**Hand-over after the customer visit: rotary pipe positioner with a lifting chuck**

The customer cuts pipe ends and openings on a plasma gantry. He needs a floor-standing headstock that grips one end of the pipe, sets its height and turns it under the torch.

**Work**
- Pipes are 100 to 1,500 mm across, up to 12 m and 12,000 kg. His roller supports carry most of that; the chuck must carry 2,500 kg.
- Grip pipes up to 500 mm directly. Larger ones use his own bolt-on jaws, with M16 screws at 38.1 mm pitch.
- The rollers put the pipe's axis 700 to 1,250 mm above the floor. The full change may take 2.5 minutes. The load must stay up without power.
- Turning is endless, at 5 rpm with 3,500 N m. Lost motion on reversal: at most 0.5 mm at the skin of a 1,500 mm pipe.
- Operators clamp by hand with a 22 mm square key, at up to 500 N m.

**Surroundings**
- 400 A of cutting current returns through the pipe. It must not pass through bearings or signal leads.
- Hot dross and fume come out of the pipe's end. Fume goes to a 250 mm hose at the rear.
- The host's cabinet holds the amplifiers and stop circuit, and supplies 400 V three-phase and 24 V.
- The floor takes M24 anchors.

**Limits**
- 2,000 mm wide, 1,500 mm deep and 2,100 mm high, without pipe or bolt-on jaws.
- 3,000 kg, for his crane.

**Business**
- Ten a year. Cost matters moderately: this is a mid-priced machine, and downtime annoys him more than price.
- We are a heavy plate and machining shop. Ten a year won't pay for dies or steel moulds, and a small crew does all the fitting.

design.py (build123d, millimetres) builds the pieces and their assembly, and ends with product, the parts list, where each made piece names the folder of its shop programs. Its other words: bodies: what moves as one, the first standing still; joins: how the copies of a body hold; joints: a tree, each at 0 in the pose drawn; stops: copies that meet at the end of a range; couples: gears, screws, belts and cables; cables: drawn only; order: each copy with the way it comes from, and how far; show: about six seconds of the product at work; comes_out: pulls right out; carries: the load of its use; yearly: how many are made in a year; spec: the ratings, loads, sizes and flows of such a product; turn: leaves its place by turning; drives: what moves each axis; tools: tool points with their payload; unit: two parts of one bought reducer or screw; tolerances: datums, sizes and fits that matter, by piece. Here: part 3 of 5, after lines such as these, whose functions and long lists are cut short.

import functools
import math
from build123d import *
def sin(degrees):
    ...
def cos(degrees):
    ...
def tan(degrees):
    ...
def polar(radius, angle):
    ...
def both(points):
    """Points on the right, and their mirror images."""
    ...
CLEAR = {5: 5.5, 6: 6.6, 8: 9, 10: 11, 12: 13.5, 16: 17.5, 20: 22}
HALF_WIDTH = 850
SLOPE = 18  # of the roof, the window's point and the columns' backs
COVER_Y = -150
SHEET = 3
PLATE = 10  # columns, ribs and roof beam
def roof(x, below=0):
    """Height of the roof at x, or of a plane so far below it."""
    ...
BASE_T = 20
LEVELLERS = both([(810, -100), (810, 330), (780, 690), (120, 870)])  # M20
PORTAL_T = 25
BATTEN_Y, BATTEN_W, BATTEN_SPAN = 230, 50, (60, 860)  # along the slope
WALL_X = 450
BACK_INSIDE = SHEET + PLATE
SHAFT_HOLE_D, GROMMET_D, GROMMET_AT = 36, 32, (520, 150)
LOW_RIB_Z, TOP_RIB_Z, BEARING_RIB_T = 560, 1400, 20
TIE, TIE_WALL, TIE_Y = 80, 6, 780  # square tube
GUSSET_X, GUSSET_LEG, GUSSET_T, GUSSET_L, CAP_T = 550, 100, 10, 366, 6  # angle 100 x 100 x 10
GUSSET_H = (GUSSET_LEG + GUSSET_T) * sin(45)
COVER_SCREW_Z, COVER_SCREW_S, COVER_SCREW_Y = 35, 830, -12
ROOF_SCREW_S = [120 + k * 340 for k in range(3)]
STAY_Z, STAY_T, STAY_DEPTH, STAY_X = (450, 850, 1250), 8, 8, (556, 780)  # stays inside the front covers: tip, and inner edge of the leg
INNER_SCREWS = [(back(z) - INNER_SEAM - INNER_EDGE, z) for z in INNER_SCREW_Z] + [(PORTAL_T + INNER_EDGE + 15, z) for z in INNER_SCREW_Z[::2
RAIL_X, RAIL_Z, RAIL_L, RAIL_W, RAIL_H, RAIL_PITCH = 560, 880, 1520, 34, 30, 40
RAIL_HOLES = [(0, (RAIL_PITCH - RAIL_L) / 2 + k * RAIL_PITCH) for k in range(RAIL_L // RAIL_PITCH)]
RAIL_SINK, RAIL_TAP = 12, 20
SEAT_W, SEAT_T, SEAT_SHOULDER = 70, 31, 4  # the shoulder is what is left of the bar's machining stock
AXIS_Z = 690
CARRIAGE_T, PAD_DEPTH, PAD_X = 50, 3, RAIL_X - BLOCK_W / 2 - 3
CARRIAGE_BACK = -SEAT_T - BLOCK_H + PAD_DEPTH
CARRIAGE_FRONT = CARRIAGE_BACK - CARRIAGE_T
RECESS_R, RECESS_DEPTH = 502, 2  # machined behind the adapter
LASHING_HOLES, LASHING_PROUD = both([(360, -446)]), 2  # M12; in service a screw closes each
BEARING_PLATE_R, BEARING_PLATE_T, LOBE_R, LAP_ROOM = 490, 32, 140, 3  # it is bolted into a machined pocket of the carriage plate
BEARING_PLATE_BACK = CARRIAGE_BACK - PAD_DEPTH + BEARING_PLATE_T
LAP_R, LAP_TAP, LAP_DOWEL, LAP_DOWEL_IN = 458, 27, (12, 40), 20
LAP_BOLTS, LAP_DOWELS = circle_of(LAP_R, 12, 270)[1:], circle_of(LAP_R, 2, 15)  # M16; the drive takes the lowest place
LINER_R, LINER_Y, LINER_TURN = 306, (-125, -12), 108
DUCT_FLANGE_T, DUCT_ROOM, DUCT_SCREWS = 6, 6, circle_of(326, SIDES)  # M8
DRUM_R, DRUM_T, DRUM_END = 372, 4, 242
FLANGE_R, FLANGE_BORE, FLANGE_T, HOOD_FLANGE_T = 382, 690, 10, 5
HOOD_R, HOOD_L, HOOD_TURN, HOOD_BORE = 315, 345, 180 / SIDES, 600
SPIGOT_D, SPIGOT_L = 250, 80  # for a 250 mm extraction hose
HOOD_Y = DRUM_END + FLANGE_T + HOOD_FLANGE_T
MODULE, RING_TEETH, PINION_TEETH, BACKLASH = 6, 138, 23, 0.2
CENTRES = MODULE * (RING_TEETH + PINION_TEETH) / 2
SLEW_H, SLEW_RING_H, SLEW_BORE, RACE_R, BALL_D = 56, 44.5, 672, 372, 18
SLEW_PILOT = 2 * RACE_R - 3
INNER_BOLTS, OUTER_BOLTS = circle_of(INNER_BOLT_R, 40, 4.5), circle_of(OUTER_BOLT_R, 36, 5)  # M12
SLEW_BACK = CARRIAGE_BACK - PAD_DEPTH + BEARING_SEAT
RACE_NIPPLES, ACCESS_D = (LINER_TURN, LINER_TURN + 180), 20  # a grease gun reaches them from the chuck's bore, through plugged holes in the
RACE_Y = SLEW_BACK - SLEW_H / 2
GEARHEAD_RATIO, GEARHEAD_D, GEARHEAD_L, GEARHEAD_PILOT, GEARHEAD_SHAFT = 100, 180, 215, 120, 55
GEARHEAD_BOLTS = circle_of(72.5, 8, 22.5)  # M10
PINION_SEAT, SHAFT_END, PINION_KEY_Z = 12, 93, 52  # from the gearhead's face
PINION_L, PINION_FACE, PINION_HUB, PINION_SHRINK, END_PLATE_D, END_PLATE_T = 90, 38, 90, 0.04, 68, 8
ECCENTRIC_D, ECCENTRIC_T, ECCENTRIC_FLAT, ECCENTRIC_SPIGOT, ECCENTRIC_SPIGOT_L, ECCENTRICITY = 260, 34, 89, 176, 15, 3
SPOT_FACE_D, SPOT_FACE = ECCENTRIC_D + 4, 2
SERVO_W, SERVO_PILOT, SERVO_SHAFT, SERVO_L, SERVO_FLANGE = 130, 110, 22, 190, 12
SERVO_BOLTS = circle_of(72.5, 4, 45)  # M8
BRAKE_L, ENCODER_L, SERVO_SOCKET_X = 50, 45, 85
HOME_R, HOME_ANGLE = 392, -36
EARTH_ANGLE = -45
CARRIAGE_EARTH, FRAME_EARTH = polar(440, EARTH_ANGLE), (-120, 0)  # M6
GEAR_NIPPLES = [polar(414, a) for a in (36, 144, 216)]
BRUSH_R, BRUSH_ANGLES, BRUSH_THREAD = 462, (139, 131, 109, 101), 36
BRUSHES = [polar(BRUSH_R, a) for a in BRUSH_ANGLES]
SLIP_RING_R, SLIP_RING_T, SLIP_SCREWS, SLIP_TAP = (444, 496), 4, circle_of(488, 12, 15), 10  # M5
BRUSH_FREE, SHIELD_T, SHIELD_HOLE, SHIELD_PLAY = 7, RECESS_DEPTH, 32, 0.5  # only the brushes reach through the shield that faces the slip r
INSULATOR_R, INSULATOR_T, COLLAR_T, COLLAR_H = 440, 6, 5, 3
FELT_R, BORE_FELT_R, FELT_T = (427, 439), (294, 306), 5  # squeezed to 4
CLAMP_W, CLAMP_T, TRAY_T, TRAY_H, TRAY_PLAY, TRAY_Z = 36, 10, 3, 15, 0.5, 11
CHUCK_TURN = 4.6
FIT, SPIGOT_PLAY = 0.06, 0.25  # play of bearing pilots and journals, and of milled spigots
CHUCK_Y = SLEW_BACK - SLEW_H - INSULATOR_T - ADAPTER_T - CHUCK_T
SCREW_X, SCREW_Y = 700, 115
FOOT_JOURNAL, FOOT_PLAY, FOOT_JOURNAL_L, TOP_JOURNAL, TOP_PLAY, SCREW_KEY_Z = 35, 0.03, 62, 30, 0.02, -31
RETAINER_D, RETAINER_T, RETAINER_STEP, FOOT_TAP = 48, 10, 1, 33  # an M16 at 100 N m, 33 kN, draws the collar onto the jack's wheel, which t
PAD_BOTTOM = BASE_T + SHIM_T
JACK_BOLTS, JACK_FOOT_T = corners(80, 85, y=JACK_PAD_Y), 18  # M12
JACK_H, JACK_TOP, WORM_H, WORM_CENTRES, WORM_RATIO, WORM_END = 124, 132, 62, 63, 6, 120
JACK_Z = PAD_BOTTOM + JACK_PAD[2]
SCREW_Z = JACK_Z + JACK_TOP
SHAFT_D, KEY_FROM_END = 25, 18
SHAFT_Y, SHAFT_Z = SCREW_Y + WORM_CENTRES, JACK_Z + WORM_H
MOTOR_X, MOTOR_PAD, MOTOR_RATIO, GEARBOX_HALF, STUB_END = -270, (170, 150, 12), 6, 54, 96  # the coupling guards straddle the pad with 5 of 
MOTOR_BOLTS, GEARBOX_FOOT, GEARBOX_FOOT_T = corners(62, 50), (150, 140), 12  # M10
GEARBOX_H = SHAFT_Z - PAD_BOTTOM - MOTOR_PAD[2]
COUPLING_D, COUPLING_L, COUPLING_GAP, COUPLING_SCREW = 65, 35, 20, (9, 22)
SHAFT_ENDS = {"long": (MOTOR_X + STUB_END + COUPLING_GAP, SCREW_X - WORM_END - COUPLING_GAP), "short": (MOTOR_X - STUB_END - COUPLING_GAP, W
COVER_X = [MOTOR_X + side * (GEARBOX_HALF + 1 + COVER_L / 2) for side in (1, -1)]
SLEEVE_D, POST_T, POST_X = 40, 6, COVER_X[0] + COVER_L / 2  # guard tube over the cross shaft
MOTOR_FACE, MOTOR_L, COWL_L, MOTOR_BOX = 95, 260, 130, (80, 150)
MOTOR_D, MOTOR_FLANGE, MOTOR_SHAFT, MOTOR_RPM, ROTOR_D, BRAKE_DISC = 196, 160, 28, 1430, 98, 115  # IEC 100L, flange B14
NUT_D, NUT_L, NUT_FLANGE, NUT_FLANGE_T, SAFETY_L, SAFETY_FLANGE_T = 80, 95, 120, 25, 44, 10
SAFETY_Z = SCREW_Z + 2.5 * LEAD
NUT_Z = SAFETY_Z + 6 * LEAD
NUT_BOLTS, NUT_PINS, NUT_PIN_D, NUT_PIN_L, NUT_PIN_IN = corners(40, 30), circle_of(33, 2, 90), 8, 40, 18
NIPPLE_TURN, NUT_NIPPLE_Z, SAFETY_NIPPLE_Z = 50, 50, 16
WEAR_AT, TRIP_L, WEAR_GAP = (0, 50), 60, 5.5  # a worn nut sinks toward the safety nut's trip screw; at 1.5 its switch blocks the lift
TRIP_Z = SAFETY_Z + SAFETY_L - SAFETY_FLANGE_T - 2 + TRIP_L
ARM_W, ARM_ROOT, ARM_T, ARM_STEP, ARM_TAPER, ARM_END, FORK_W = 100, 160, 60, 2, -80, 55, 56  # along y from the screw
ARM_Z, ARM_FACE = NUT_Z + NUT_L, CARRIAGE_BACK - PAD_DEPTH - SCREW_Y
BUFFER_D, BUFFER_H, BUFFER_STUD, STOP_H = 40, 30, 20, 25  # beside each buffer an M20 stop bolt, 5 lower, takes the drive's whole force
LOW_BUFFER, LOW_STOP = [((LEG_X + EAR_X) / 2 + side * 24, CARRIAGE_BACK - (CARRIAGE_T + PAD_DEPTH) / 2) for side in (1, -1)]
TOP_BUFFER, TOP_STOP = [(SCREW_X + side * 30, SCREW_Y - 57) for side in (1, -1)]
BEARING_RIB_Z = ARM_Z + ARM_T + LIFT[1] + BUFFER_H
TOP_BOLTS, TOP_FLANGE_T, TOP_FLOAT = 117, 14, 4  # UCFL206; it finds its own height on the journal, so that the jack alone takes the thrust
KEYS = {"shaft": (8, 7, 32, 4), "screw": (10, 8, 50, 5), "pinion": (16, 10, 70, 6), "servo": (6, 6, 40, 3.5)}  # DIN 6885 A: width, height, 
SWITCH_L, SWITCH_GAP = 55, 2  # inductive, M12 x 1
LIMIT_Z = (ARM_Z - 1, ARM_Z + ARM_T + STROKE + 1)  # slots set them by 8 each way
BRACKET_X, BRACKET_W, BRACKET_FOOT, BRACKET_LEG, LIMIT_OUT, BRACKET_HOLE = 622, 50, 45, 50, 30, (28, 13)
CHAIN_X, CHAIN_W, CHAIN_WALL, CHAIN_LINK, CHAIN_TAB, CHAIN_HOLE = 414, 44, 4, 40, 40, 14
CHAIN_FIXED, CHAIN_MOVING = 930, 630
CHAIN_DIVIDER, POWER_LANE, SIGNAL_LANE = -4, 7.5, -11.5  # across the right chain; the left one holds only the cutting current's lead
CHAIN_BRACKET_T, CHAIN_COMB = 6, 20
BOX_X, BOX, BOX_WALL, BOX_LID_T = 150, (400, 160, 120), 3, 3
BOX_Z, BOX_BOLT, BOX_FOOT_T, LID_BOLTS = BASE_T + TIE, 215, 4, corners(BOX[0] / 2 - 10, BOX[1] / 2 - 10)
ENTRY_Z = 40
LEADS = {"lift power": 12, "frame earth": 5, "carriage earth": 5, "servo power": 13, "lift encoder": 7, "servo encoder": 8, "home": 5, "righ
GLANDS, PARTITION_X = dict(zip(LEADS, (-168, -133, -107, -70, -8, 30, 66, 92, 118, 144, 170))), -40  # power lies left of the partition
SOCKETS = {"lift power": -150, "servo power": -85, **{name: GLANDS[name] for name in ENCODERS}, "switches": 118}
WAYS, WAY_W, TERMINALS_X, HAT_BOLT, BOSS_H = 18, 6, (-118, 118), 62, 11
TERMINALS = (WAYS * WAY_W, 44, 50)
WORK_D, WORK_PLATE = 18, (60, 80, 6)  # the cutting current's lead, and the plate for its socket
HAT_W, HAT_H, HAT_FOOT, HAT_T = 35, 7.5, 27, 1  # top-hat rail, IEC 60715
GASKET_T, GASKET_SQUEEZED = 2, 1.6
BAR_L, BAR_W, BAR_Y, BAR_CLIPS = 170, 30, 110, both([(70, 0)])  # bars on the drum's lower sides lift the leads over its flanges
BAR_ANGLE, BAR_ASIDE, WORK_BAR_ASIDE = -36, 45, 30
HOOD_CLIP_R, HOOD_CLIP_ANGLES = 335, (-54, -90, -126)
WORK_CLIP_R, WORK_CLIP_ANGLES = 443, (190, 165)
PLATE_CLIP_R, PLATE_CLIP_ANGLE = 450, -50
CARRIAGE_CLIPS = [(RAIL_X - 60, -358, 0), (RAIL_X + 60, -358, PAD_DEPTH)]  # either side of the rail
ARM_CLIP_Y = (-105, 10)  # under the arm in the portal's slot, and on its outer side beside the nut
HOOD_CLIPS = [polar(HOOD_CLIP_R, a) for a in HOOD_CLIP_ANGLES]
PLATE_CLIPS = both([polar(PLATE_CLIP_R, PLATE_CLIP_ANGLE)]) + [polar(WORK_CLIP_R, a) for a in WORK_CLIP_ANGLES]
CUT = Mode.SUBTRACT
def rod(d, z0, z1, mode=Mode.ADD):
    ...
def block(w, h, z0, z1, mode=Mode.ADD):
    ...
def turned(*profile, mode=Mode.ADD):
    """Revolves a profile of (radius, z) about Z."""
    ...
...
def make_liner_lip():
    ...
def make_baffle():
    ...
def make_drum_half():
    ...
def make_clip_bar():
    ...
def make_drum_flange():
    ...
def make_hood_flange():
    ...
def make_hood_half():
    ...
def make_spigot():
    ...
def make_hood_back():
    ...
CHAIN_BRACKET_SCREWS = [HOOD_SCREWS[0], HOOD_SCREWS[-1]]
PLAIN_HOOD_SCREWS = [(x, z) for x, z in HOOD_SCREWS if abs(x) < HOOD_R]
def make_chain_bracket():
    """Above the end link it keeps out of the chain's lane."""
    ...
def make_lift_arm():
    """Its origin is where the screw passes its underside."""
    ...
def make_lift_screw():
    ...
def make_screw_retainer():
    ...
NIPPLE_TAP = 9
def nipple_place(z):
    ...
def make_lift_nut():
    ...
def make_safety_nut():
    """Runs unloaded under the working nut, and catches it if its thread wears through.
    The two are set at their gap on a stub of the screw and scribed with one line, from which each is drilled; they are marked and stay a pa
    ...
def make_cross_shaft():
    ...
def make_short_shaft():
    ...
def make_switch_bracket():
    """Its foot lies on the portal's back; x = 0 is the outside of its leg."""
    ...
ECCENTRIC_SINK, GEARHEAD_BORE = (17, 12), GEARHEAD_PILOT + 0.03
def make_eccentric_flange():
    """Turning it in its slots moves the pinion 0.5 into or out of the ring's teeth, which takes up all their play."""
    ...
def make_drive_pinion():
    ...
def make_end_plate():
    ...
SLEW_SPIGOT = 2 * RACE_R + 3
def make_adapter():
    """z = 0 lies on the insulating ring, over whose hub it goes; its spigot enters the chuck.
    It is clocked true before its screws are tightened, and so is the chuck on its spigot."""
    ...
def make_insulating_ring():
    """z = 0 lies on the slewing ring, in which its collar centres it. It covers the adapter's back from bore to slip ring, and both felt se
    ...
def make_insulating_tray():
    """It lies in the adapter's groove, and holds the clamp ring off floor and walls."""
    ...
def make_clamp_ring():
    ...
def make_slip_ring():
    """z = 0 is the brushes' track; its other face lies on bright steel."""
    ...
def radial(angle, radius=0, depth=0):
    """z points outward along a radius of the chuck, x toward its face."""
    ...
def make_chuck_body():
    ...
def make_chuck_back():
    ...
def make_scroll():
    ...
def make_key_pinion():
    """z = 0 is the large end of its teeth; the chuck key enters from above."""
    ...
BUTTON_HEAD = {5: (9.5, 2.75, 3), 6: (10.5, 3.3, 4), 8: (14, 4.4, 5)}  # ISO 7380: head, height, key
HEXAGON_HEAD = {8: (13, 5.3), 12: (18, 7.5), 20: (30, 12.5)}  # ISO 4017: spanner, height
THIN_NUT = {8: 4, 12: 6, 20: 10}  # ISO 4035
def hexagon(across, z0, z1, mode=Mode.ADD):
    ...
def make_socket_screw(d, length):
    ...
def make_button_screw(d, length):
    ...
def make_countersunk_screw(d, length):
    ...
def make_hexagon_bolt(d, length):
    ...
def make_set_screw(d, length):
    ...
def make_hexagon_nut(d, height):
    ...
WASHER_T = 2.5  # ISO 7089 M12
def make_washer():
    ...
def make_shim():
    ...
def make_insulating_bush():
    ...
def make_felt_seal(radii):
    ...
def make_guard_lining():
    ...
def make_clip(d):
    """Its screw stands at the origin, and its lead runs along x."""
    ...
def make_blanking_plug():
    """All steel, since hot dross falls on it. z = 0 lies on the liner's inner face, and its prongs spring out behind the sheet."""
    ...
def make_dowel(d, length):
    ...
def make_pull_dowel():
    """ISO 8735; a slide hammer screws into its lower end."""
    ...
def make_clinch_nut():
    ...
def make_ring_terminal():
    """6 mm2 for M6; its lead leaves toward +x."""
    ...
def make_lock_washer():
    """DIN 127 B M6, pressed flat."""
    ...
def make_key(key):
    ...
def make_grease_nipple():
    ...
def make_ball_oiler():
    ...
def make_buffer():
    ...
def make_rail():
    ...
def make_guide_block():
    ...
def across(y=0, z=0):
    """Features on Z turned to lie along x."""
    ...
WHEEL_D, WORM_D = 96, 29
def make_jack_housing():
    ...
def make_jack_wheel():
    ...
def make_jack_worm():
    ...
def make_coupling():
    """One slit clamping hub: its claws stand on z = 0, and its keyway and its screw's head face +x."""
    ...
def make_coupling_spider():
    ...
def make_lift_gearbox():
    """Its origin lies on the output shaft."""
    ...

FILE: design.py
def make_gearbox_wheel():
    """On Z, with its keyseats toward +x."""
    with BuildPart() as wheel:
        rod(45, -GEARBOX_HALF - 2, GEARBOX_HALF + 2)
        rod(WHEEL_D, -18, 18)
        rod(SHAFT_D, -STUB_END, STUB_END)
        for side in (-1, 1):
            keyseat("shaft", SHAFT_D, along_z(side * (STUB_END - KEY_FROM_END)))
    return wheel.part


def make_lift_motor():
    """z runs back from its flange, y is up."""
    fins, case, end = MOTOR_D / 2, MOTOR_D / 2 - 10, MOTOR_L + COWL_L
    with BuildPart() as motor:
        turned((0, 0), (MOTOR_FLANGE / 2, 0), (MOTOR_FLANGE / 2, 12), (case, 25), (case, MOTOR_L), (0, MOTOR_L))
        with PolarLocations(fins - 8, 24):
            block(16, 3, 30, MOTOR_L - 10)
        turned((case, MOTOR_L - 5), (fins, MOTOR_L - 5), (fins, end - 15), (fins - 15, end), (20, end), (20, end - 2), (fins - 16, end - 2), (fins - 2, end - 16), (fins - 2, MOTOR_L), (case, MOTOR_L))
        with PolarLocations(60, 12):  # the cowl's air inlets
            rod(22, end - 3, end, CUT)
        with Locations((0, MOTOR_BOX[1] - 35)):
            block(90, 70, MOTOR_BOX[0] - 45, MOTOR_BOX[0] + 45)
        with across(MOTOR_BOX[1] - 25, MOTOR_BOX[0]):
            rod(24, -70, -40)  # cable gland
        rod(ROTOR_D + 1, 45, MOTOR_L - 45, CUT)
        rod(MOTOR_SHAFT + FIT, 0, MOTOR_L, CUT)
    return motor.part


def make_lift_rotor():
    """Worm, cage rotor, brake hub and fan on one shaft."""
    with BuildPart() as rotor:
        rod(MOTOR_SHAFT, -MOTOR_FACE - 60, MOTOR_L + COWL_L - 10)
        rod(WORM_D, -MOTOR_FACE - 40, -MOTOR_FACE + 40)
        rod(ROTOR_D, 45.1, MOTOR_L - 45.1)
        rod(BRAKE_DISC, MOTOR_L + 8, MOTOR_L + 16)
        rod(160, MOTOR_L + 78, MOTOR_L + 81)
        with PolarLocations(48, 8):
            block(62, 3, MOTOR_L + 81, MOTOR_L + 105)
        rod(10, MOTOR_L + COWL_L - 10, MOTOR_L + COWL_L + 20)
    return rotor.part


def spring_brake(d, shaft, disc, length):
    """Magnet body and armature round the friction disc, which lies from z = 8 to 16."""
    with BuildPart() as brake:
        turned((shaft / 2 + 1, 0), (d / 2, 0), (d / 2, length), (shaft / 2 + 1, length), (shaft / 2 + 1, 16.3), (disc / 2 + 1, 16.3), (disc / 2 + 1, 7.7), (shaft / 2 + 1, 7.7))
    return brake.part


def make_lift_brake():
    return spring_brake(150, MOTOR_SHAFT, BRAKE_DISC, 66)


def make_lift_encoder():
    with BuildPart() as encoder:
        rod(58, 0, ENCODER_L)
        rod(10 + FIT, 0, 22, CUT)
        with across(0, ENCODER_L - 14):
            rod(15, -45, -20)
    return encoder.part


# Top bearing of each lift screw: oval flanged unit UCFL206
UCFL_A = 148  # length of the flange
UCFL_W = 80  # width of the flange
UCFL_E = 117  # bolt spacing
UCFL_HOLE = 16  # bolt hole
UCFL_G = 14  # flange thickness
UCFL_HUB = 31  # height of the housing
UCFL_I = 18  # height of the bearing's middle
UCFL_BORE = 30  # shaft diameter
UCFL_SEAT = 62  # ball seat of the insert
UCFL_B = 38.1  # inner ring's length
UCFL_SHORT = 15.9  # inner ring from the middle to its short end
UCFL_BO = 19  # insert's outer ring width
UCFL_RIM = 39.7  # inner ring's outside
UCFL_GRUB = 6  # two grub screws, 120 degrees apart
UCFL_END = 5  # grub screws from the long end
UCFL_GRUBS = [Pos(0, 0, UCFL_I - UCFL_SHORT + UCFL_B - UCFL_END) * Rot(0, 0, turn) * Rot(0, 90, 0) for turn in (-100, 20)]
GRUB_L = 5


def make_ucfl_housing():
    with BuildPart() as housing:
        with BuildSketch():
            Circle(UCFL_W / 2)
            with Locations((-UCFL_E / 2, 0), (UCFL_E / 2, 0)):
                Circle((UCFL_A - UCFL_E) / 2)
            make_hull()
        extrude(amount=UCFL_G)
        fillet(housing.edges().group_by(Axis.Z)[-1], 1.5)
        with Locations((0, 0, UCFL_G)):
            Cone(UCFL_W / 2 - 2, 0.46 * UCFL_W, UCFL_HUB - UCFL_G, align=(Align.CENTER, Align.CENTER, Align.MIN))
        with Locations(Pos(0, 0, (UCFL_G + UCFL_HUB) / 2 + 1) * Rot(0, 0, -50) * Rot(0, 90, 0)):  # the grease nipple
            Cylinder(3.5, UCFL_W / 2 + 4, align=(Align.CENTER, Align.CENTER, Align.MIN))
            Cylinder(2.2, UCFL_W / 2 + 8, align=(Align.CENTER, Align.CENTER, Align.MIN))
        with Locations((0, 0, UCFL_I)):
            Sphere(UCFL_SEAT / 2 + 0.05, mode=Mode.SUBTRACT)  # the insert swivels in this seat
        with Locations((0, 0, UCFL_I / 2)):
            Box(UCFL_SEAT + 0.1, UCFL_BO + 0.6, UCFL_I, mode=Mode.SUBTRACT)  # the insert goes in here, turned on edge
        Cylinder(0.43 * UCFL_W, 0.7 * UCFL_G, mode=Mode.SUBTRACT)  # the back is hollow
        with Locations((-UCFL_E / 2, 0), (UCFL_E / 2, 0)):
            Cylinder(UCFL_HOLE / 2, 3 * UCFL_G, mode=Mode.SUBTRACT)
    return housing.part


def make_ucfl_outer_ring():
    with BuildPart() as ring:
        Sphere(UCFL_SEAT / 2)
        Cylinder(UCFL_SEAT, UCFL_BO, mode=Mode.INTERSECT)
        Cylinder(UCFL_RIM / 2 + 0.05, UCFL_BO, mode=Mode.SUBTRACT)
        with Locations((0, 0, -UCFL_BO / 2), (0, 0, UCFL_BO / 2)):
            Cylinder(0.2 * UCFL_RIM + 0.3 * UCFL_SEAT, 2.4, mode=Mode.SUBTRACT)  # the seals lie a little deep
    return Pos(0, 0, UCFL_I) * ring.part


def make_ucfl_inner_ring():
    with BuildPart() as ring:
        rod(UCFL_RIM, UCFL_I - UCFL_SHORT, UCFL_I - UCFL_SHORT + UCFL_B)
        chamfer(ring.edges().filter_by(GeomType.CIRCLE), 0.6)
        Hole(UCFL_BORE / 2)
        with Locations(UCFL_GRUBS):
            rod(UCFL_GRUB, 0, UCFL_RIM, CUT)
    return ring.part


def raceway():
    with Locations((0, 0, SLEW_H / 2)):
        Torus(RACE_R, BALL_D / 2 + 0.05, mode=CUT)


SLEW_TAP, FLAG_TAP = 24, 14
RACE_PORTS = [radial(a, SLEW_BORE / 2, -SLEW_H / 2) * Rot(180, 0, 0) for a in RACE_NIPPLES]


def make_slewing_inner_ring():
    rim, lip = SLEW_PILOT / 2, SLEW_SPIGOT / 2 - 0.1
    with BuildPart() as ring:
        turned((SLEW_BORE / 2, 0), (rim, 0), (rim, SLEW_RING_H - 2), (lip, SLEW_RING_H - 2), (lip, SLEW_RING_H), (SLEW_BORE / 2, SLEW_RING_H))
        raceway()
        with Locations(INNER_BOLTS):
            Hole(7)
        with Locations(RACE_PORTS):
            rod(8, -NIPPLE_TAP, 1, CUT)
            rod(4, SLEW_BORE / 2 - RACE_R, 0, CUT)
    return ring.part


def make_slewing_gear_ring():
    low, bore, lip = SLEW_H - SLEW_RING_H, SLEW_SPIGOT / 2, SLEW_PILOT / 2 + 0.1
    with BuildPart() as ring:
        extrude(Pos(0, 0, low) * spur_outline(RING_TEETH, BACKLASH), SLEW_RING_H, dir=(0, 0, 1))
        turned((0, low), (lip, low), (lip, low + 2), (bore, low + 2), (bore, SLEW_H), (0, SLEW_H), mode=CUT)
        raceway()
        with on(SLEW_H, OUTER_BOLTS):
            rod(12, -SLEW_TAP, 0, CUT)
        with Locations((HOME_R, 0)):
            rod(8, low, low + FLAG_TAP, CUT)
    return ring.part


def make_slewing_balls():
    with BuildPart() as balls:
        turned((RACE_R - 0.8, -11), (RACE_R + 0.8, -11), (RACE_R + 0.8, 11), (RACE_R - 0.8, 11))
        with PolarLocations(RACE_R, 60):
            Sphere(BALL_D / 2, rotation=(0, 90, 0))
    return balls.part


PLANET_R, PLANET_D, SUN_D = 38.5, 62.6, 14  # each stage is 10 to 1
GEARHEAD_TAP, GEARHEAD_JOURNAL, SERVO_SHAFT_L, SERVO_KEY_Z = 22, 70, 55, 32


def planets(z0, z1):
    with PolarLocations(PLANET_R, 3):
        rod(PLANET_D, z0, z1)


def make_gearhead():
    """z = 0 is its face; the ring gear is cut in its housing."""
    with BuildPart() as housing:
        turned((0, 8), (GEARHEAD_PILOT / 2 - 1, 8), (GEARHEAD_PILOT / 2, 7), (GEARHEAD_PILOT / 2, 0), (GEARHEAD_D / 2, 0), (GEARHEAD_D / 2, -160), (55, -175), (55, 25 - GEARHEAD_L), (0, 25 - GEARHEAD_L))
        with BuildSketch(Plane.XY.offset(-GEARHEAD_L)):
            RectangleRounded(SERVO_W, SERVO_W, 14)
        extrude(amount=25)
        rod(GEARHEAD_JOURNAL + FIT, -30, 8, CUT)
        rod(2 * PLANET_R + PLANET_D + 0.4, -126, -29.9, CUT)
        rod(44 + FIT, -GEARHEAD_L, -126, CUT)
        rod(SERVO_PILOT + 0.03, -GEARHEAD_L, 5 - GEARHEAD_L, CUT)
        with Locations(GEARHEAD_BOLTS):
            rod(10, -GEARHEAD_TAP, 0, CUT)
        with Locations(SERVO_BOLTS):
            rod(8, -GEARHEAD_L, GEARHEAD_TAP - GEARHEAD_L, CUT)
    return housing.part


def make_gearhead_output():
    with BuildPart() as carrier:
        turned((0, SHAFT_END), (GEARHEAD_SHAFT / 2 - 1, SHAFT_END), (GEARHEAD_SHAFT / 2, SHAFT_END - 1), (GEARHEAD_SHAFT / 2, PINION_SEAT), (GEARHEAD_JOURNAL / 2, PINION_SEAT), (GEARHEAD_JOURNAL / 2, -30), (68, -30), (68, -45), (0, -45))
        planets(-82, -45)
        rod(10, SHAFT_END - 22, SHAFT_END, CUT)
        keyseat("pinion", GEARHEAD_SHAFT, along_z(PINION_KEY_Z))
    return carrier.part


def make_gearhead_carrier():
    with BuildPart() as carrier:
        rod(SUN_D, -83, -45.1)
        rod(136, -96, -83)
        planets(-125.9, -96)
    return carrier.part


def make_gearhead_sun():
    with BuildPart() as sun:
        rod(SUN_D, -127, -96.1)
        rod(44, 10 - GEARHEAD_L, -127)
        rod(SERVO_SHAFT, -GEARHEAD_L, SERVO_SHAFT_L - GEARHEAD_L, CUT)
        keyway("servo", SERVO_SHAFT, -GEARHEAD_L, SERVO_SHAFT_L - GEARHEAD_L)
    return sun.part


POWER_SOCKET_Z, ENCODER_SOCKET_Z = 30 - SERVO_L, -SERVO_L - BRAKE_L - ENCODER_L / 2


def servo_socket(z):
    with across(0, z):
        rod(28, 45, SERVO_SOCKET_X - 14)
        rod(23, SERVO_SOCKET_X - 14, SERVO_SOCKET_X)


def make_servo():
    """z = 0 is its flange."""
    with BuildPart() as stator:
        with BuildSketch():
            RectangleRounded(SERVO_W, SERVO_W, 14)
            holes(CLEAR[8], SERVO_BOLTS)
        extrude(amount=-SERVO_FLANGE)
        with BuildSketch():
            RegularPolygon(SERVO_W / 2 - 2, 8, major_radius=False, rotation=22.5)
        extrude(amount=-SERVO_L)
        rod(SERVO_PILOT, 0, 3.5)
        servo_socket(POWER_SOCKET_Z)
        rod(72, 25 - SERVO_L, -25, CUT)
        rod(30 + FIT, -SERVO_L, 3.5, CUT)
    return stator.part


def make_servo_rotor():
    with BuildPart() as rotor:
        rod(SERVO_SHAFT, 3, SERVO_SHAFT_L)
        rod(30, -SERVO_L - BRAKE_L + 2, 3)
        rod(70.5, 25.1 - SERVO_L, -25.1)  # magnets
        rod(90, -SERVO_L - 16, -SERVO_L - 8)  # brake disc
        rod(10, -SERVO_L - BRAKE_L - 20, -SERVO_L - BRAKE_L + 2)
        keyseat("servo", SERVO_SHAFT, along_z(SERVO_KEY_Z))
    return rotor.part


def make_servo_brake():
    return spring_brake(120, 30, 90, BRAKE_L)


def make_servo_encoder():
    with BuildPart() as encoder:
        rod(104, -ENCODER_L, 0)
        chamfer(encoder.edges().sort_by(Axis.Z)[0], 5)
        servo_socket(-ENCODER_L / 2)
        rod(10 + FIT, -22, 0, CUT)
    return encoder.part


PLUG_L, PLUG_THREAD = 48, 10


def make_servo_plug():
    """z = 0 is the socket's end."""
    with BuildPart() as plug:
        turned((11.5, -PLUG_THREAD), (14, -PLUG_THREAD), (14, 8), (12, 10), (12, PLUG_L - 14), (10, PLUG_L), (0, PLUG_L), (0, 0), (11.5, 0))
    return plug.part

def make_switch():
    """It senses at z = 0."""
    with BuildPart() as switch:
        turned((0, 0), (5.3, 0), (6, 0.7), (6, SWITCH_L - 5), (4.5, SWITCH_L - 5), (4, SWITCH_L), (0, SWITCH_L))
    return switch.part


BRUSH_REACH, BRUSH_D, BRUSH_L, BRUSH_STUD = BEARING_PLATE_BACK - SLEW_BACK + SLEW_H + INSULATOR_T - SLIP_RING_T, 30, 45, 34


def make_brush_holder():
    with BuildPart() as holder:
        turned((0, BRUSH_FREE - BRUSH_REACH), (17, BRUSH_FREE - BRUSH_REACH), (17, -BEARING_PLATE_T), (BRUSH_THREAD / 2, -BEARING_PLATE_T), (BRUSH_THREAD / 2, 0), (8, 10), (8, BRUSH_STUD), (0, BRUSH_STUD))
        hexagon(41, 0, 10)
        rod(BRUSH_D + 0.1, -BRUSH_REACH, -5, CUT)
    return holder.part


def make_brush():
    with BuildPart() as carbon:
        rod(BRUSH_D, -BRUSH_REACH, BRUSH_L - BRUSH_REACH)
    return carbon.part


def make_brush_spring():
    with BuildPart() as spring:
        rod(BRUSH_D - 2, 0, BRUSH_REACH - BRUSH_L - 5)
        Hole(BRUSH_D / 2 - 2.2)
    return spring.part


def make_chain_end():
    """The energy chain's end link with its foot; the chain leaves toward +y."""
    with BuildPart() as link:
        with BuildSketch(Plane.XZ):
            with Locations((0, CHAIN_W / 2)):
                RectangleRounded(CHAIN_W, CHAIN_W, CHAIN_WALL)
                RectangleRounded(CHAIN_W - 2 * CHAIN_WALL, CHAIN_W - 2 * CHAIN_WALL, 1, mode=CUT)
            with Locations((CHAIN_DIVIDER, CHAIN_W / 2)):
                Rectangle(2, CHAIN_W)
        extrude(amount=-CHAIN_LINK)
        with BuildSketch():
            Rectangle(CHAIN_W, CHAIN_TAB + CHAIN_COMB, align=(Align.CENTER, Align.MAX))
            with Locations([(x, -CHAIN_TAB - CHAIN_COMB) for x in (-11, 0, 11)]):  # the leads are tied to this comb
                Rectangle(4, CHAIN_COMB, align=(Align.CENTER, Align.MIN), mode=CUT)
            holes(CLEAR[6], [(side * CHAIN_HOLE, -CHAIN_TAB / 2) for side in (-1, 1)])
        extrude(amount=CHAIN_WALL)
    return link.part


GLAND_THREAD = {name: 25 if d > 10 else 16 for name, d in LEADS.items()}
GLAND_SIZES = {16: (19, 5.5, 23, 7), 25: (30, 7.2, 30, 9)}  # spanner, top of the hexagon, height, thread
HAT_SCREWS = [(x + side * HAT_BOLT, 0) for x in TERMINALS_X for side in (-1, 1)]
ENTRY_WALL, SOCKET_THREAD, SOCKET_IN = 6, 25, 20


def make_junction_box():
    with BuildPart() as box:
        with BuildSketch():
            RectangleRounded(*BOX[:2], 8)
        extrude(amount=BOX[2])
        block(BOX[0] - 2 * BOX_WALL - 4, BOX[1] - 2 * ENTRY_WALL, BOX_WALL, BOX[2], CUT)
        with Locations((PARTITION_X, 0)):
            block(BOX_WALL, BOX[1], 0, BOX[2])
        with Locations(LID_BOLTS):
            block(14, 14, BOX[2] - 25, BOX[2])
            rod(5, BOX[2] - 14, BOX[2], CUT)
        with Locations([(side * BOX_BOLT, 0) for side in (-1, 1)]):  # its feet lie outside the seal
            block(2 * BOX_BOLT - BOX[0], 40, 0, BOX_FOOT_T)
            Hole(CLEAR[6] / 2)
        with Locations(HAT_SCREWS):
            rod(14, BOX_WALL, BOSS_H)
            rod(5, BOX_WALL, BOSS_H, CUT)
        for name, x in GLANDS.items():
            with Locations(Pos(x, 0, ENTRY_Z) * Rot(90, 0, 0)):
                rod(GLAND_THREAD[name], 0, BOX[1], CUT)
        with Locations([Pos(x, 0, ENTRY_Z) * Rot(-90, 0, 0) for x in SOCKETS.values()]):
            rod(SOCKET_THREAD, 0, BOX[1], CUT)
    return box.part


def make_box_lid():
    with BuildPart() as lid:
        with BuildSketch():
            RectangleRounded(*BOX[:2], 8)
            holes(CLEAR[5], LID_BOLTS)
        extrude(amount=BOX_LID_T)
    return lid.part


def make_lid_gasket():
    with BuildPart() as gasket:
        with BuildSketch():
            RectangleRounded(*BOX[:2], 8)
            Rectangle(BOX[0] - 2 * BOX_WALL - 4, BOX[1] - 2 * ENTRY_WALL, mode=CUT)
            with Locations(LID_BOLTS):
                Rectangle(14, 14)
            holes(CLEAR[5], LID_BOLTS)
        extrude(amount=GASKET_T)
    return gasket.part


def make_terminal_rail():
    length = 2 * HAT_BOLT + 20
    with BuildPart() as rail:
        block(length, HAT_FOOT, 0, HAT_H)
        block(length, HAT_W, HAT_H - HAT_T, HAT_H)
        block(length, HAT_FOOT - 2 * HAT_T, HAT_T, HAT_H, CUT)
        with Locations([(side * HAT_BOLT, 0) for side in (-1, 1)]):
            Hole(CLEAR[5] / 2)
    return rail.part


def make_terminal_strip():
    with BuildPart() as strip:
        block(*TERMINALS[:2], 3, TERMINALS[2])
        block(TERMINALS[0], HAT_W - 4, 0, HAT_H, CUT)
        block(TERMINALS[0], HAT_W, HAT_H - HAT_T, HAT_H, CUT)
        with GridLocations(WAY_W, 0, WAYS - 1, 1):
            block(0.8, TERMINALS[1], TERMINALS[2] - 4, TERMINALS[2], CUT)
    return strip.part


def make_cable_gland(d):
    """With its sealing ring, in a tapped wall."""
    spanner, collar, height, length = GLAND_SIZES[d]
    bore = max(LEADS[name] for name, size in GLAND_THREAD.items() if size == d) / 2 + 0.1
    with BuildPart() as gland:
        turned((0, -length), (d / 2, -length), (d / 2, 0), (spanner / 2 - 1, 0), (spanner / 2 - 1, 0.8 * height), (bore + 2, height), (0, height))
        hexagon(spanner, 1, collar)
        hexagon(spanner, 0.45 * height, 0.7 * height)
        Hole(bore)
    return gland.part


def make_panel_socket():
    with BuildPart() as socket:
        hexagon(SOCKET_THREAD + 5, 0, 5)
        turned((0, -SOCKET_IN), (10, -SOCKET_IN), (10, -9), (SOCKET_THREAD / 2, -9), (SOCKET_THREAD / 2, 5), (11.5, 5), (11.5, 24), (9.5, 24), (9.5, 10), (0, 10))
        with Locations((0, 9.5)):  # its keyway
            block(2.5, 2.5, 10, 24, CUT)
    return socket.part


def make_grommet():
    bore, seat = GROMMET_D / 2 - 4, GROMMET_D / 2
    with BuildPart() as grommet:
        turned((bore, -2.5), (seat, -2.5), (seat + 1.5, 0), (seat, 0), (seat, PLATE), (seat + 1.5, PLATE), (seat, PLATE + 2.5), (bore, PLATE + 2.5))
    return grommet.part


# Places


def facing(x, y, z):
    """z toward the viewer, y up."""
    return Pos(x, y, z) * Rot(90, 0, 0)


def backward(x, y, z):
    return Pos(x, y, z) * Rot(-90, 0, 0)


def on_axis(y, x=0, z=0):
    return facing(x, y, AXIS_Z + z)


def from_behind(y, at, heading):
    """On a rear face of the carriage, at a point from the turning axis; x has this heading as seen from the front."""
    return backward(at[0], y, AXIS_Z + at[1]) * Rot(0, 0, -heading)


def on_drum(angle, aside):
    """On the drum's side that faces this way; x is forward."""
    return Location(Plane((0, BAR_Y, AXIS_Z), x_dir=(0, -1, 0), z_dir=(cos(angle), 0, sin(angle)))) * Pos(0, aside, DRUM_R)


def sideways(x, y=0, z=0):
    """z to the right, y up."""
    return Location(Plane((x, y, z), x_dir=(0, 1, 0), z_dir=(1, 0, 0)))


def keyed(x):
    """On the cross shaft: z along it, x up toward its keys."""
    return Location(Plane((x, SHAFT_Y, SHAFT_Z), x_dir=(0, 0, 1), z_dir=(1, 0, 0)))


def opposite(place):
    """The same place on the other side of the machine."""
    plane, flip = Plane(place), lambda v: Vector(-v.X, v.Y, v.Z)
    return Location(Plane(flip(plane.origin), x_dir=-flip(plane.x_dir), z_dir=flip(plane.z_dir)))


def pairs(*places):
    return [p for place in places for p in (place, opposite(place))]


def turned_over(place, thickness):
    return [place, place * Pos(0, 0, thickness) * Rot(0, 180, 0)]


def spread(place, points, z=0):
    return [place * Pos(x, y, z) for x, y in points]


def key_in(key, d, at):
    return at * Pos(0, 0, d / 2 - KEYS[key][3])


FLIP = Rot(180, 0, 0)
FRONT_COVER = Location(Plane((0, COVER_Y, 0), x_dir=(-1, 0, 0), z_dir=(0, 1, 0)))
ROOF_COVER = Location(slope_plane(-PLATE))
RAILS = [facing(RAIL_X, 0, RAIL_Z), facing(-RAIL_X, 0, RAIL_Z) * Rot(0, 0, 180)]
JACKS = [Pos(side * SCREW_X, SCREW_Y) for side in (1, -1)]
TOP_BEARINGS = [jack * Pos(0, 0, BEARING_RIB_Z + BEARING_RIB_T) * Rot(0, 0, 90) for jack in JACKS]
TOP_BOLT_PLACES = [Pos(x, y, BEARING_RIB_Z + BEARING_RIB_T + TOP_FLANGE_T) for x, y in both(TOP_BEARING_SCREWS)]
MOTOR = Location(Plane((MOTOR_X, SHAFT_Y + MOTOR_FACE, SHAFT_Z + WORM_CENTRES), x_dir=(-1, 0, 0), z_dir=(0, 1, 0)))
SLEW = on_axis(SLEW_BACK) * Rot(0, 0, CHUCK_TURN)
INSULATOR = SLEW * Pos(0, 0, SLEW_H)
ADAPTER = INSULATOR * Pos(0, 0, INSULATOR_T)
CLAMP = ADAPTER * Pos(0, 0, TRAY_Z + TRAY_T)
CHUCK = on_axis(CHUCK_Y) * Rot(0, 0, CHUCK_TURN)
GEARHEAD_Y = BEARING_PLATE_BACK - SPOT_FACE + ECCENTRIC_T
GEARHEAD = on_axis(GEARHEAD_Y, 0, -CENTRES)
PINION = GEARHEAD * Rot(0, 0, 90 + (270 - CHUCK_TURN) * RING_TEETH / PINION_TEETH + 180 / PINION_TEETH)
END_PLATE = PINION * Pos(0, 0, PINION_SEAT + PINION_L - END_PLATE_T)
SERVO = GEARHEAD * Pos(0, 0, -GEARHEAD_L)
SERVO_PLUGS = [SERVO * Pos(SERVO_SOCKET_X, 0, z) * Rot(0, 90, 0) for z in (POWER_SOCKET_Z, ENCODER_SOCKET_Z)]
ECCENTRIC_PLACES = [backward(x, GEARHEAD_Y, AXIS_Z + z) for x, z in ECCENTRIC_SCREWS]
BRUSH_PLACES = [backward(x, BEARING_PLATE_BACK, AXIS_Z + z) for x, z in BRUSHES]
HOME = backward(HOME_AT[0], SLEW_BACK - SLEW_H + SLEW_RING_H + BUTTON_HEAD[8][1] + SWITCH_GAP, AXIS_Z + HOME_AT[1])
LIMITS = [Pos(SCREW_X - ARM_W / 2 - SWITCH_GAP, PORTAL_T + LIMIT_OUT, z) * Rot(0, -90, 0) for z in LIMIT_Z]
CHAIN_ENDS = [[backward(x, y, z) * Rot(0, 0, 180) for y, z in ((PORTAL_T, CHAIN_FIXED), (HOOD_Y + CHAIN_BRACKET_T, CHAIN_MOVING))] for x in (CHAIN_X, -CHAIN_X)]
BOX_PLACE = Pos(BOX_X, TIE_Y, BOX_Z)
EARTH_LUGS = [Pos(FRAME_EARTH[0], TIE_Y, BOX_Z) * Rot(0, 0, -90), from_behind(BEARING_PLATE_BACK, CARRIAGE_EARTH, EARTH_ANGLE + 180)]
WORK_SOCKET = backward(-CHAIN_X, TIE_Y + WORK_PLATE[2] / 2, BOX_Z + ENTRY_Z)
STOP_PLACES = [Pos(x, y, BASE_T) for x, y in both([LOW_STOP])] + [Pos(x, y, BEARING_RIB_Z) * FLIP for x, y in both([TOP_STOP])]
WEAR_SWITCHES = [jack * Pos(*WEAR_AT, TRIP_Z + HEXAGON_HEAD[8][1] + WEAR_GAP) for jack in JACKS]
COUPLINGS = [keyed(x) for x in (SHAFT_ENDS["long"][0] - COUPLING_GAP, SHAFT_ENDS["short"][0], SHAFT_ENDS["long"][1], SHAFT_ENDS["short"][1] - COUPLING_GAP)]
HUBS = [p for gap in COUPLINGS for p in (gap, gap * Pos(0, 0, COUPLING_GAP) * FLIP)]
SHAFT_KEY_X = [MOTOR_X + side * (STUB_END + along) for along in (-KEY_FROM_END, COUPLING_GAP + KEY_FROM_END) for side in (1, -1)] + [side * (SCREW_X - WORM_END + KEY_FROM_END) for side in (1, -1)]
RETAINERS = [jack * Pos(0, 0, SCREW_Z - FOOT_JOURNAL_L - RETAINER_STEP) * FLIP for jack in JACKS]
BARS = [*pairs(on_drum(BAR_ANGLE, BAR_ASIDE)), on_drum(180 - BAR_ANGLE, WORK_BAR_ASIDE)]
BUNDLE_CLIPS, LEFT_BAR_CLIPS, WORK_BAR_CLIPS = [spread(bar, sorted(BAR_CLIPS), PLATE) for bar in BARS]
CROSSING_CLIPS = [from_behind(HOOD_Y, at, a + 90) for at, a in zip(HOOD_CLIPS, HOOD_CLIP_ANGLES)]
WORK_CLIPS = [from_behind(BEARING_PLATE_BACK, polar(WORK_CLIP_R, a), a - 90) for a in WORK_CLIP_ANGLES]
WEAR_CLIPS = [from_behind(BEARING_PLATE_BACK, PLATE_CLIPS[0], PLATE_CLIP_ANGLE), *[from_behind(CARRIAGE_BACK - z, (x, y), 0) for x, y, z in CARRIAGE_CLIPS],
              Pos(SCREW_X, SCREW_Y + ARM_CLIP_Y[0], ARM_Z) * Rot(0, 0, 90) * FLIP, sideways(SCREW_X + ARM_W / 2, SCREW_Y + ARM_CLIP_Y[1], ARM_Z + ARM_T / 2)]
CLIPS = {"Lead clip": pairs(*WEAR_CLIPS) + CROSSING_CLIPS + LEFT_BAR_CLIPS, "Bundle clip": BUNDLE_CLIPS, "Work clip": WORK_BAR_CLIPS + WORK_CLIPS}

if __name__ == "__main__":
    column_wall, column_back, inner_panel, rail_seat, rail = make_column_wall(), make_column_back(), make_inner_panel(), make_rail_seat(), make_rail()
    low_rib, bearing_rib, top_rib, batten, jack_pad = make_low_rib(), make_bearing_rib(), make_top_rib(), make_roof_batten(), make_jack_pad()
    gusset, gusset_cap, guide_block, drum_half, lift_arm = make_foot_gusset(), make_gusset_cap(), make_guide_block(), make_drum_half(), make_lift_arm()
    jack_housing, jack_wheel, jack_worm, lift_screw, lift_nut = make_jack_housing(), make_jack_wheel(), make_jack_worm(), make_lift_screw(), make_lift_nut()
    safety_nut, coupling, top_bearing, top_ring, key_pinion = make_safety_nut(), make_coupling(), make_ucfl_housing(), make_ucfl_inner_ring(), make_key_pinion()
    buffer, nipple, oiler, washer, switch, bracket = make_buffer(), make_grease_nipple(), make_ball_oiler(), make_washer(), make_switch(), make_switch_bracket()
    brush_holder, brush, brush_spring, plug, socket = make_brush_holder(), make_brush(), make_brush_spring(), make_servo_plug(), make_panel_socket()
    hood_half, chain_end, top_outer, grommet, clinch_nut = make_hood_half(), make_chain_end(), make_ucfl_outer_ring(), make_grommet(), make_clinch_nut()
    pull_dowel, lug, lock_washer, shim, stay, spider = make_pull_dowel(), make_ring_terminal(), make_lock_washer(), make_shim(), make_cover_stay(), make_coupling_spider()
    retainer, coupling_guard, bush, blanking_plug, chain_bracket = make_screw_retainer(), make_coupling_guard(), make_insulating_bush(), make_blanking_plug(), make_chain_bracket()
    terminal_rail, terminal_strip, slip_screw, clip_bar = make_terminal_rail(), make_terminal_strip(), make_countersunk_screw(5, 12), make_clip_bar()
    cap, button, bolt, nut, dowel, key, gland, grub, clip = map(functools.cache, (make_socket_screw, make_button_screw, make_hexagon_bolt, make_hexagon_nut, make_dowel, make_key, make_cable_gland, make_set_screw, make_clip))

    assembly = Compound(children=[
        Location() * make_base_plate(),  # Base plate-1
        facing(0, PORTAL_T, 0) * make_portal_plate(),  # Portal plate-1
        Pos(0, 0, roof(0, SHEET)) * make_roof_beam(),  # Roof beam-1
        *[p * batten for p in pairs(Location(slope_plane(SHEET - PLATE)) * Pos(sum(BATTEN_SPAN) / 2, BATTEN_Y))],  # Roof batten
        *[sideways(x) * column_wall for x in (WALL_X, -WALL_X - PLATE)],  # Column wall
        *[p * column_back for p in turned_over(Location(BACK_PLANE), PLATE)[::-1]],  # Column back
        *[p * low_rib for p in turned_over(Pos(0, 0, LOW_RIB_Z), PLATE)],  # Low rib
        *[p * bearing_rib for p in turned_over(Pos(0, 0, BEARING_RIB_Z), BEARING_RIB_T)],  # Bearing rib
        *[p * top_rib for p in turned_over(Pos(0, 0, TOP_RIB_Z), PLATE)],  # Top rib
        Pos(0, TIE_Y, BASE_T + TIE / 2) * make_base_tie(),  # Base tie-1
        *[p * rail_seat for p in RAILS],  # Rail seat
        sideways(POST_X, SHAFT_Y, SHAFT_Z) * make_guard_post(),  # Guard post-1
        keyed(POST_X) * make_long_shaft_guard(),  # Long shaft guard-1
        facing(-CHAIN_X, TIE_Y + WORK_PLATE[2] / 2, BOX_Z) * make_socket_plate(),  # Socket plate-1
        *[Location(Plane((x, 0, BASE_T + GUSSET_H), x_dir=(0, -1, 0), z_dir=(1, 0, -1))) * gusset for x in (GUSSET_X, -GUSSET_X)],  # Foot gusset
        *[Pos(x, -GUSSET_L - GUSSET_H * tan(SLOPE), BASE_T) * Rot(90 - SLOPE, 0, 0) * gusset_cap for x in (GUSSET_X, -GUSSET_X)],  # Gusset cap
        *[Pos(x, y, 60) * bolt(20, 60) for x, y in LEVELLERS],  # Levelling screw
        *[Pos(x, y, BASE_T) * nut(20, 18) for x, y in LEVELLERS],  # Levelling nut

        FRONT_COVER * make_left_front_cover(),  # Left front cover-1
        opposite(FRONT_COVER) * make_right_front_cover(),  # Right front cover-1
        *[p * stay for z in STAY_Z for p in turned_over(Pos(0, COVER_Y + SHEET, z), STAY_T)],  # Cover stay
        sideways(-HALF_WIDTH) * make_left_side_panel(),  # Left side panel-1
        opposite(sideways(-HALF_WIDTH)) * make_right_side_panel(),  # Right side panel-1
        ROOF_COVER * make_left_roof_cover(),  # Left roof cover-1
        opposite(ROOF_COVER) * make_right_roof_cover(),  # Right roof cover-1
        *[sideways(x) * inner_panel for x in (WALL_X - SHEET, -WALL_X)],  # Inner panel
        *[p * button(6, 12) for p in pairs(sideways(HALF_WIDTH, PORTAL_T / 2, COVER_SCREW_Z), Location(slope_plane(0)) * Pos(COVER_SCREW_S, COVER_SCREW_Y) * FLIP)],  # Front cover screw
        *[p * button(6, 12) for p in pairs(*[ROOF_COVER * Pos(s + ROOF_COVER_SHIFT, BATTEN_Y) * FLIP for s in ROOF_SCREW_S])],  # Roof cover screw
        *[p * button(6, 12) for p in pairs(*spread(Location(BACK_PLANE), BACK_SCREWS, BACK_INSIDE))],  # Rear panel screw
        *[facing(x, 0, z) * cap(6, 35) for x, z in PANEL_FRONT_SCREWS],  # Front panel screw
        *[backward(x, PORTAL_T + SHEET, z) * clinch_nut for x, z in PANEL_FRONT_SCREWS],  # Panel nut
        *[p * button(6, 12) for p in pairs(*spread(sideways(SHEET - WALL_X), INNER_SCREWS))],  # Inner panel screw

        *[p * Pos(0, 0, SEAT_T) * rail for p in RAILS],  # Rail
        *[p * cap(8, 35) for place in RAILS for p in spread(place, RAIL_HOLES, SEAT_T + RAIL_H - RAIL_SINK)],  # Rail screw
        *[on_axis(-SEAT_T, x, z) * Rot(0, 0, 180 if z > 0 else 0) * guide_block for x, z in BLOCKS],  # Guide block
        *[Pos(x, y, BASE_T) * buffer for x, y in both([LOW_BUFFER])],  # Low buffer
        *[Pos(x, y, BEARING_RIB_Z) * FLIP * buffer for x, y in both([TOP_BUFFER])],  # Top buffer
        *[p * Pos(0, 0, STOP_H - HEXAGON_HEAD[20][1]) * bolt(20, 30) for p in STOP_PLACES],  # Stop bolt
        *[p * nut(20, THIN_NUT[20]) for p in STOP_PLACES],  # Stop nut

        *[Pos(x, y, BASE_T) * shim for x, y in JACK_SCREWS + GEARBOX_SCREWS],  # Shim
        *[p * Pos(0, 0, PAD_BOTTOM) * jack_pad for p in JACKS],  # Jack pad
        Pos(MOTOR_X, SHAFT_Y, PAD_BOTTOM) * make_motor_pad(),  # Motor pad-1
        Pos(MOTOR_X, SHAFT_Y, SHAFT_Z) * make_lift_gearbox(),  # Lift gearbox-1
        keyed(MOTOR_X) * make_gearbox_wheel(),  # Gearbox wheel-1
        MOTOR * make_lift_motor(),  # Lift motor-1
        MOTOR * make_lift_rotor(),  # Lift rotor-1
        MOTOR * Pos(0, 0, MOTOR_L) * make_lift_brake(),  # Lift brake-1
        MOTOR * Pos(0, 0, MOTOR_L + COWL_L) * make_lift_encoder(),  # Lift encoder-1
        *[Pos(x, y, SHAFT_Z - GEARBOX_H + GEARBOX_FOOT_T) * cap(10, 40) for x, y in GEARBOX_SCREWS],  # Gearbox screw
        Pos(SHAFT_ENDS["long"][0], SHAFT_Y, SHAFT_Z) * make_cross_shaft(),  # Cross shaft-1
        Pos(SHAFT_ENDS["short"][0], SHAFT_Y, SHAFT_Z) * Rot(0, 0, 180) * make_short_shaft(),  # Short shaft-1
        *[key_in("shaft", SHAFT_D, Pos(x, SHAFT_Y, SHAFT_Z)) * key("shaft") for x in SHAFT_KEY_X],  # Shaft key
        *[p * coupling for p in HUBS],  # Coupling
        *[p * spider for p in COUPLINGS],  # Coupling spider
        *[p * Pos(*COUPLING_SCREW, -COUPLING_L / 2) * Rot(0, 90, 0) * cap(8, 25) for p in HUBS],  # Coupling screw
        *[Pos(x, SHAFT_Y, BASE_T) * coupling_guard for x in COVER_X],  # Coupling guard
        *[Pos(x, y, BASE_T + SHEET) * button(6, 12) for x, y in GUARD_SCREWS],  # Guard screw
        *[p * Pos(0, 0, JACK_Z) * jack_housing for p in JACKS],  # Jack housing
        *[p * Pos(0, 0, JACK_Z) * jack_wheel for p in JACKS],  # Jack wheel
        *[p * Pos(0, WORM_CENTRES, SHAFT_Z) * jack_worm for p in JACKS],  # Jack worm
        *[Pos(x, y, JACK_Z + JACK_FOOT_T) * cap(12, 60) for x, y in JACK_SCREWS],  # Jack screw
        *[p * Pos(0, 0, SCREW_Z) * lift_screw for p in JACKS],  # Lift screw
        *[key_in("screw", FOOT_JOURNAL, p * along_z(SCREW_Z + SCREW_KEY_Z)) * key("screw") for p in JACKS],  # Screw key
        *[p * retainer for p in RETAINERS],  # Screw retainer
        *[p * Pos(0, 0, RETAINER_T) * cap(16, 40) for p in RETAINERS],  # Retainer screw
        *[p * top_bearing for p in TOP_BEARINGS],  # Top bearing
        *[p * top_outer for p in TOP_BEARINGS],  # Top bearing insert
        *[p * top_ring for p in TOP_BEARINGS],  # Top bearing ring
        *[p * at * Pos(0, 0, (TOP_JOURNAL - TOP_PLAY) / 2 + GRUB_L) * grub(UCFL_GRUB, GRUB_L) for p in TOP_BEARINGS for at in UCFL_GRUBS],  # Bearing grub screw
        *[p * washer for p in TOP_BOLT_PLACES],  # Top bearing washer
        *[p * Pos(0, 0, WASHER_T) * bolt(12, 30) for p in TOP_BOLT_PLACES],  # Top bearing bolt
        *[p * Pos(0, 0, NUT_Z) * lift_nut for p in JACKS],  # Lift nut
        *[p * Pos(0, 0, SAFETY_Z) * safety_nut for p in JACKS],  # Safety nut
        *[p * dowel(NUT_PIN_D, NUT_PIN_L) for jack in JACKS for p in spread(jack, NUT_PINS, NUT_Z + NUT_PIN_IN - NUT_PIN_L)],  # Nut pin
        *[p * nipple_place(z) * nipple for p in JACKS for z in (NUT_Z + NUT_NIPPLE_Z, SAFETY_Z + SAFETY_NIPPLE_Z)],  # Nut nipple
        *[p * Pos(*WEAR_AT, TRIP_Z) * bolt(8, TRIP_L) for p in JACKS],  # Trip screw
        *[p * Pos(*WEAR_AT, SAFETY_Z + SAFETY_L) * nut(8, THIN_NUT[8]) for p in JACKS],  # Trip nut
        *[p * switch for p in WEAR_SWITCHES],  # Wear switch
        *[p * Pos(*WEAR_AT, ARM_Z) * nut(12, THIN_NUT[12]) for p in JACKS],  # Wear switch nut
        *[p * Pos(0, 0, ARM_Z) * lift_arm for p in JACKS],  # Lift arm
        *[p * cap(10, 80) for jack in JACKS for p in spread(jack, NUT_BOLTS, ARM_Z + ARM_T)],  # Nut screw
        *[p * cap(16, 55) for p in spread(on_axis(CARRIAGE_FRONT), ARM_SCREWS, -ARM_SINK[1])],  # Arm screw

        on_axis(CARRIAGE_BACK) * make_carriage_plate(),  # Carriage plate-1
        *[p * cap(8, 50) for p in spread(on_axis(CARRIAGE_FRONT), BLOCK_SCREWS, -BLOCK_SINK[1])],  # Block screw
        *[p * grub(12, 12) for p in spread(on_axis(CARRIAGE_FRONT), LASHING_HOLES, LASHING_PROUD)],  # Blanking screw
        on_axis(BEARING_PLATE_BACK) * make_bearing_plate(),  # Bearing plate-1
        *[backward(x, BEARING_PLATE_BACK, AXIS_Z + z) * cap(16, 55) for x, z in LAP_BOLTS],  # Bearing plate screw
        *[p * dowel(*LAP_DOWEL) for p in spread(on_axis(CARRIAGE_BACK), LAP_DOWELS, PAD_DEPTH + LAP_DOWEL_IN - LAP_DOWEL[1])],  # Bearing plate dowel
        on_axis(CARRIAGE_FRONT) * make_guard_ring(),  # Guard ring-1
        on_axis(CARRIAGE_FRONT) * make_guard_lining(),  # Guard lining-1

        on_axis(CARRIAGE_FRONT + RECESS_DEPTH) * make_slip_ring_shield(),  # Slip ring shield-1
        on_axis(CARRIAGE_FRONT + RECESS_DEPTH) * make_felt_seal(FELT_R),  # Felt seal-1
        on_axis(BEARING_PLATE_BACK + DUCT_FLANGE_T) * make_duct_flange(),  # Duct flange-1
        *[backward(x, BEARING_PLATE_BACK + DUCT_FLANGE_T, AXIS_Z + z) * cap(8, 25) for x, z in DUCT_SCREWS],  # Duct screw
        *[on_axis(RACE_Y) * radial(a, LINER_R - SHEET) * blanking_plug for a in RACE_NIPPLES],  # Blanking plug
        on_axis(LINER_Y[1]) * Rot(0, 0, LINER_TURN) * make_plain_liner(),  # Plain liner-1
        on_axis(LINER_Y[1]) * Rot(0, 0, LINER_TURN + 180) * make_ported_liner(),  # Ported liner-1
        on_axis(LINER_Y[0]) * make_liner_lip(),  # Liner lip-1
        on_axis(LINER_Y[0] - SHEET) * make_felt_seal(BORE_FELT_R),  # Bore seal-1
        on_axis(LINER_Y[1] + SHEET) * make_baffle(),  # Baffle-1
        *[on_axis(DRUM_END) * Rot(0, 0, a) * drum_half for a in (0, 180)],  # Drum half
        *[p * clip_bar for p in BARS],  # Clip bar
        on_axis(DRUM_END + FLANGE_T) * make_drum_flange(),  # Drum flange-1
        on_axis(HOOD_Y) * make_hood_flange(),  # Hood flange-1
        *[on_axis(HOOD_Y + HOOD_L) * Rot(0, 0, HOOD_TURN + a) * hood_half for a in (0, 180)],  # Hood half
        on_axis(HOOD_Y + HOOD_L + SHEET) * Rot(0, 0, HOOD_TURN) * make_hood_back(),  # Hood back-1
        on_axis(HOOD_Y + HOOD_L + SHEET + SPIGOT_L) * make_spigot(),  # Spigot-1
        *[backward(x, HOOD_Y, AXIS_Z + z) * button(6, 12) for x, z in PLAIN_HOOD_SCREWS],  # Hood screw
        *[p * chain_bracket for p in turned_over(on_axis(HOOD_Y + CHAIN_BRACKET_T), CHAIN_BRACKET_T)],  # Chain bracket
        *[backward(x, HOOD_Y + CHAIN_BRACKET_T, AXIS_Z + z) * button(6, 20) for x, z in both(CHAIN_BRACKET_SCREWS)],  # Chain bracket screw

        on_axis(SLEW_BACK) * make_slewing_inner_ring(),  # Slewing inner ring-1
        on_axis(RACE_Y) * make_slewing_balls(),  # Slewing balls-1
        SLEW * make_slewing_gear_ring(),  # Slewing gear ring-1
        *[p * cap(12, 65) for p in spread(on_axis(SLEW_BACK), INNER_BOLTS, SLEW_RING_H)],  # Inner ring screw
        *[on_axis(SLEW_BACK) * p * nipple for p in RACE_PORTS],  # Race nipple
        SLEW * Pos(HOME_R, 0, SLEW_H - SLEW_RING_H) * FLIP * button(8, 12),  # Home flag-1
        INSULATOR * make_insulating_ring(),  # Insulating ring-1
        ADAPTER * make_adapter(),  # Adapter-1
        ADAPTER * Pos(0, 0, TRAY_Z) * make_insulating_tray(),  # Insulating tray-1
        *[p * bush for p in spread(INSULATOR, OUTER_BOLTS)],  # Insulating bush
        CLAMP * make_clamp_ring(),  # Clamp ring-1
        *[p * cap(12, 50) for p in spread(CLAMP, OUTER_BOLTS, CLAMP_T)],  # Adapter screw
        ADAPTER * Pos(0, 0, -SLIP_RING_T) * make_slip_ring(),  # Slip ring-1
        *[p * FLIP * slip_screw for p in spread(ADAPTER, SLIP_SCREWS, -SLIP_RING_T)],  # Slip ring screw
        *[backward(x, BEARING_PLATE_BACK, AXIS_Z + z) * nipple for x, z in GEAR_NIPPLES],  # Gear nipple

        on_axis(GEARHEAD_Y, *ECCENTRIC_AT) * make_eccentric_flange(),  # Eccentric flange-1
        *[p * washer for p in ECCENTRIC_PLACES],  # Eccentric washer
        *[p * Pos(0, 0, WASHER_T) * cap(12, 60) for p in ECCENTRIC_PLACES],  # Eccentric screw
        GEARHEAD * make_gearhead(),  # Gearhead-1
        PINION * make_gearhead_output(),  # Gearhead output-1
        GEARHEAD * make_gearhead_carrier(),  # Gearhead carrier-1
        GEARHEAD * make_gearhead_sun(),  # Gearhead sun-1
        *[p * cap(10, 55) for p in spread(GEARHEAD, GEARHEAD_BOLTS, ECCENTRIC_T + ECCENTRIC_SPIGOT_L - ECCENTRIC_SINK[1])],  # Gearhead screw
        key_in("pinion", GEARHEAD_SHAFT, PINION * along_z(PINION_KEY_Z)) * key("pinion"),  # Pinion key-1
        PINION * Pos(0, 0, PINION_SEAT) * make_drive_pinion(),  # Drive pinion-1
        END_PLATE * make_end_plate(),  # End plate-1
        END_PLATE * Pos(0, 0, END_PLATE_T) * make_countersunk_screw(10, 25),  # End plate screw-1
        SERVO * make_servo(),  # Servo-1
        SERVO * make_servo_rotor(),  # Servo rotor-1
        key_in("servo", SERVO_SHAFT, SERVO * along_z(SERVO_KEY_Z)) * key("servo"),  # Servo key-1
        SERVO * Pos(0, 0, -SERVO_L) * FLIP * make_servo_brake(),  # Servo brake-1
        SERVO * Pos(0, 0, -SERVO_L - BRAKE_L) * make_servo_encoder(),  # Servo encoder-1
        *[p * FLIP * cap(8, 25) for p in spread(SERVO, SERVO_BOLTS, -SERVO_FLANGE)],  # Servo screw

        CHUCK * make_chuck_body(),  # Chuck body-1
        CHUCK * make_chuck_back(),  # Chuck back-1
        CHUCK * make_scroll(),  # Scroll-1
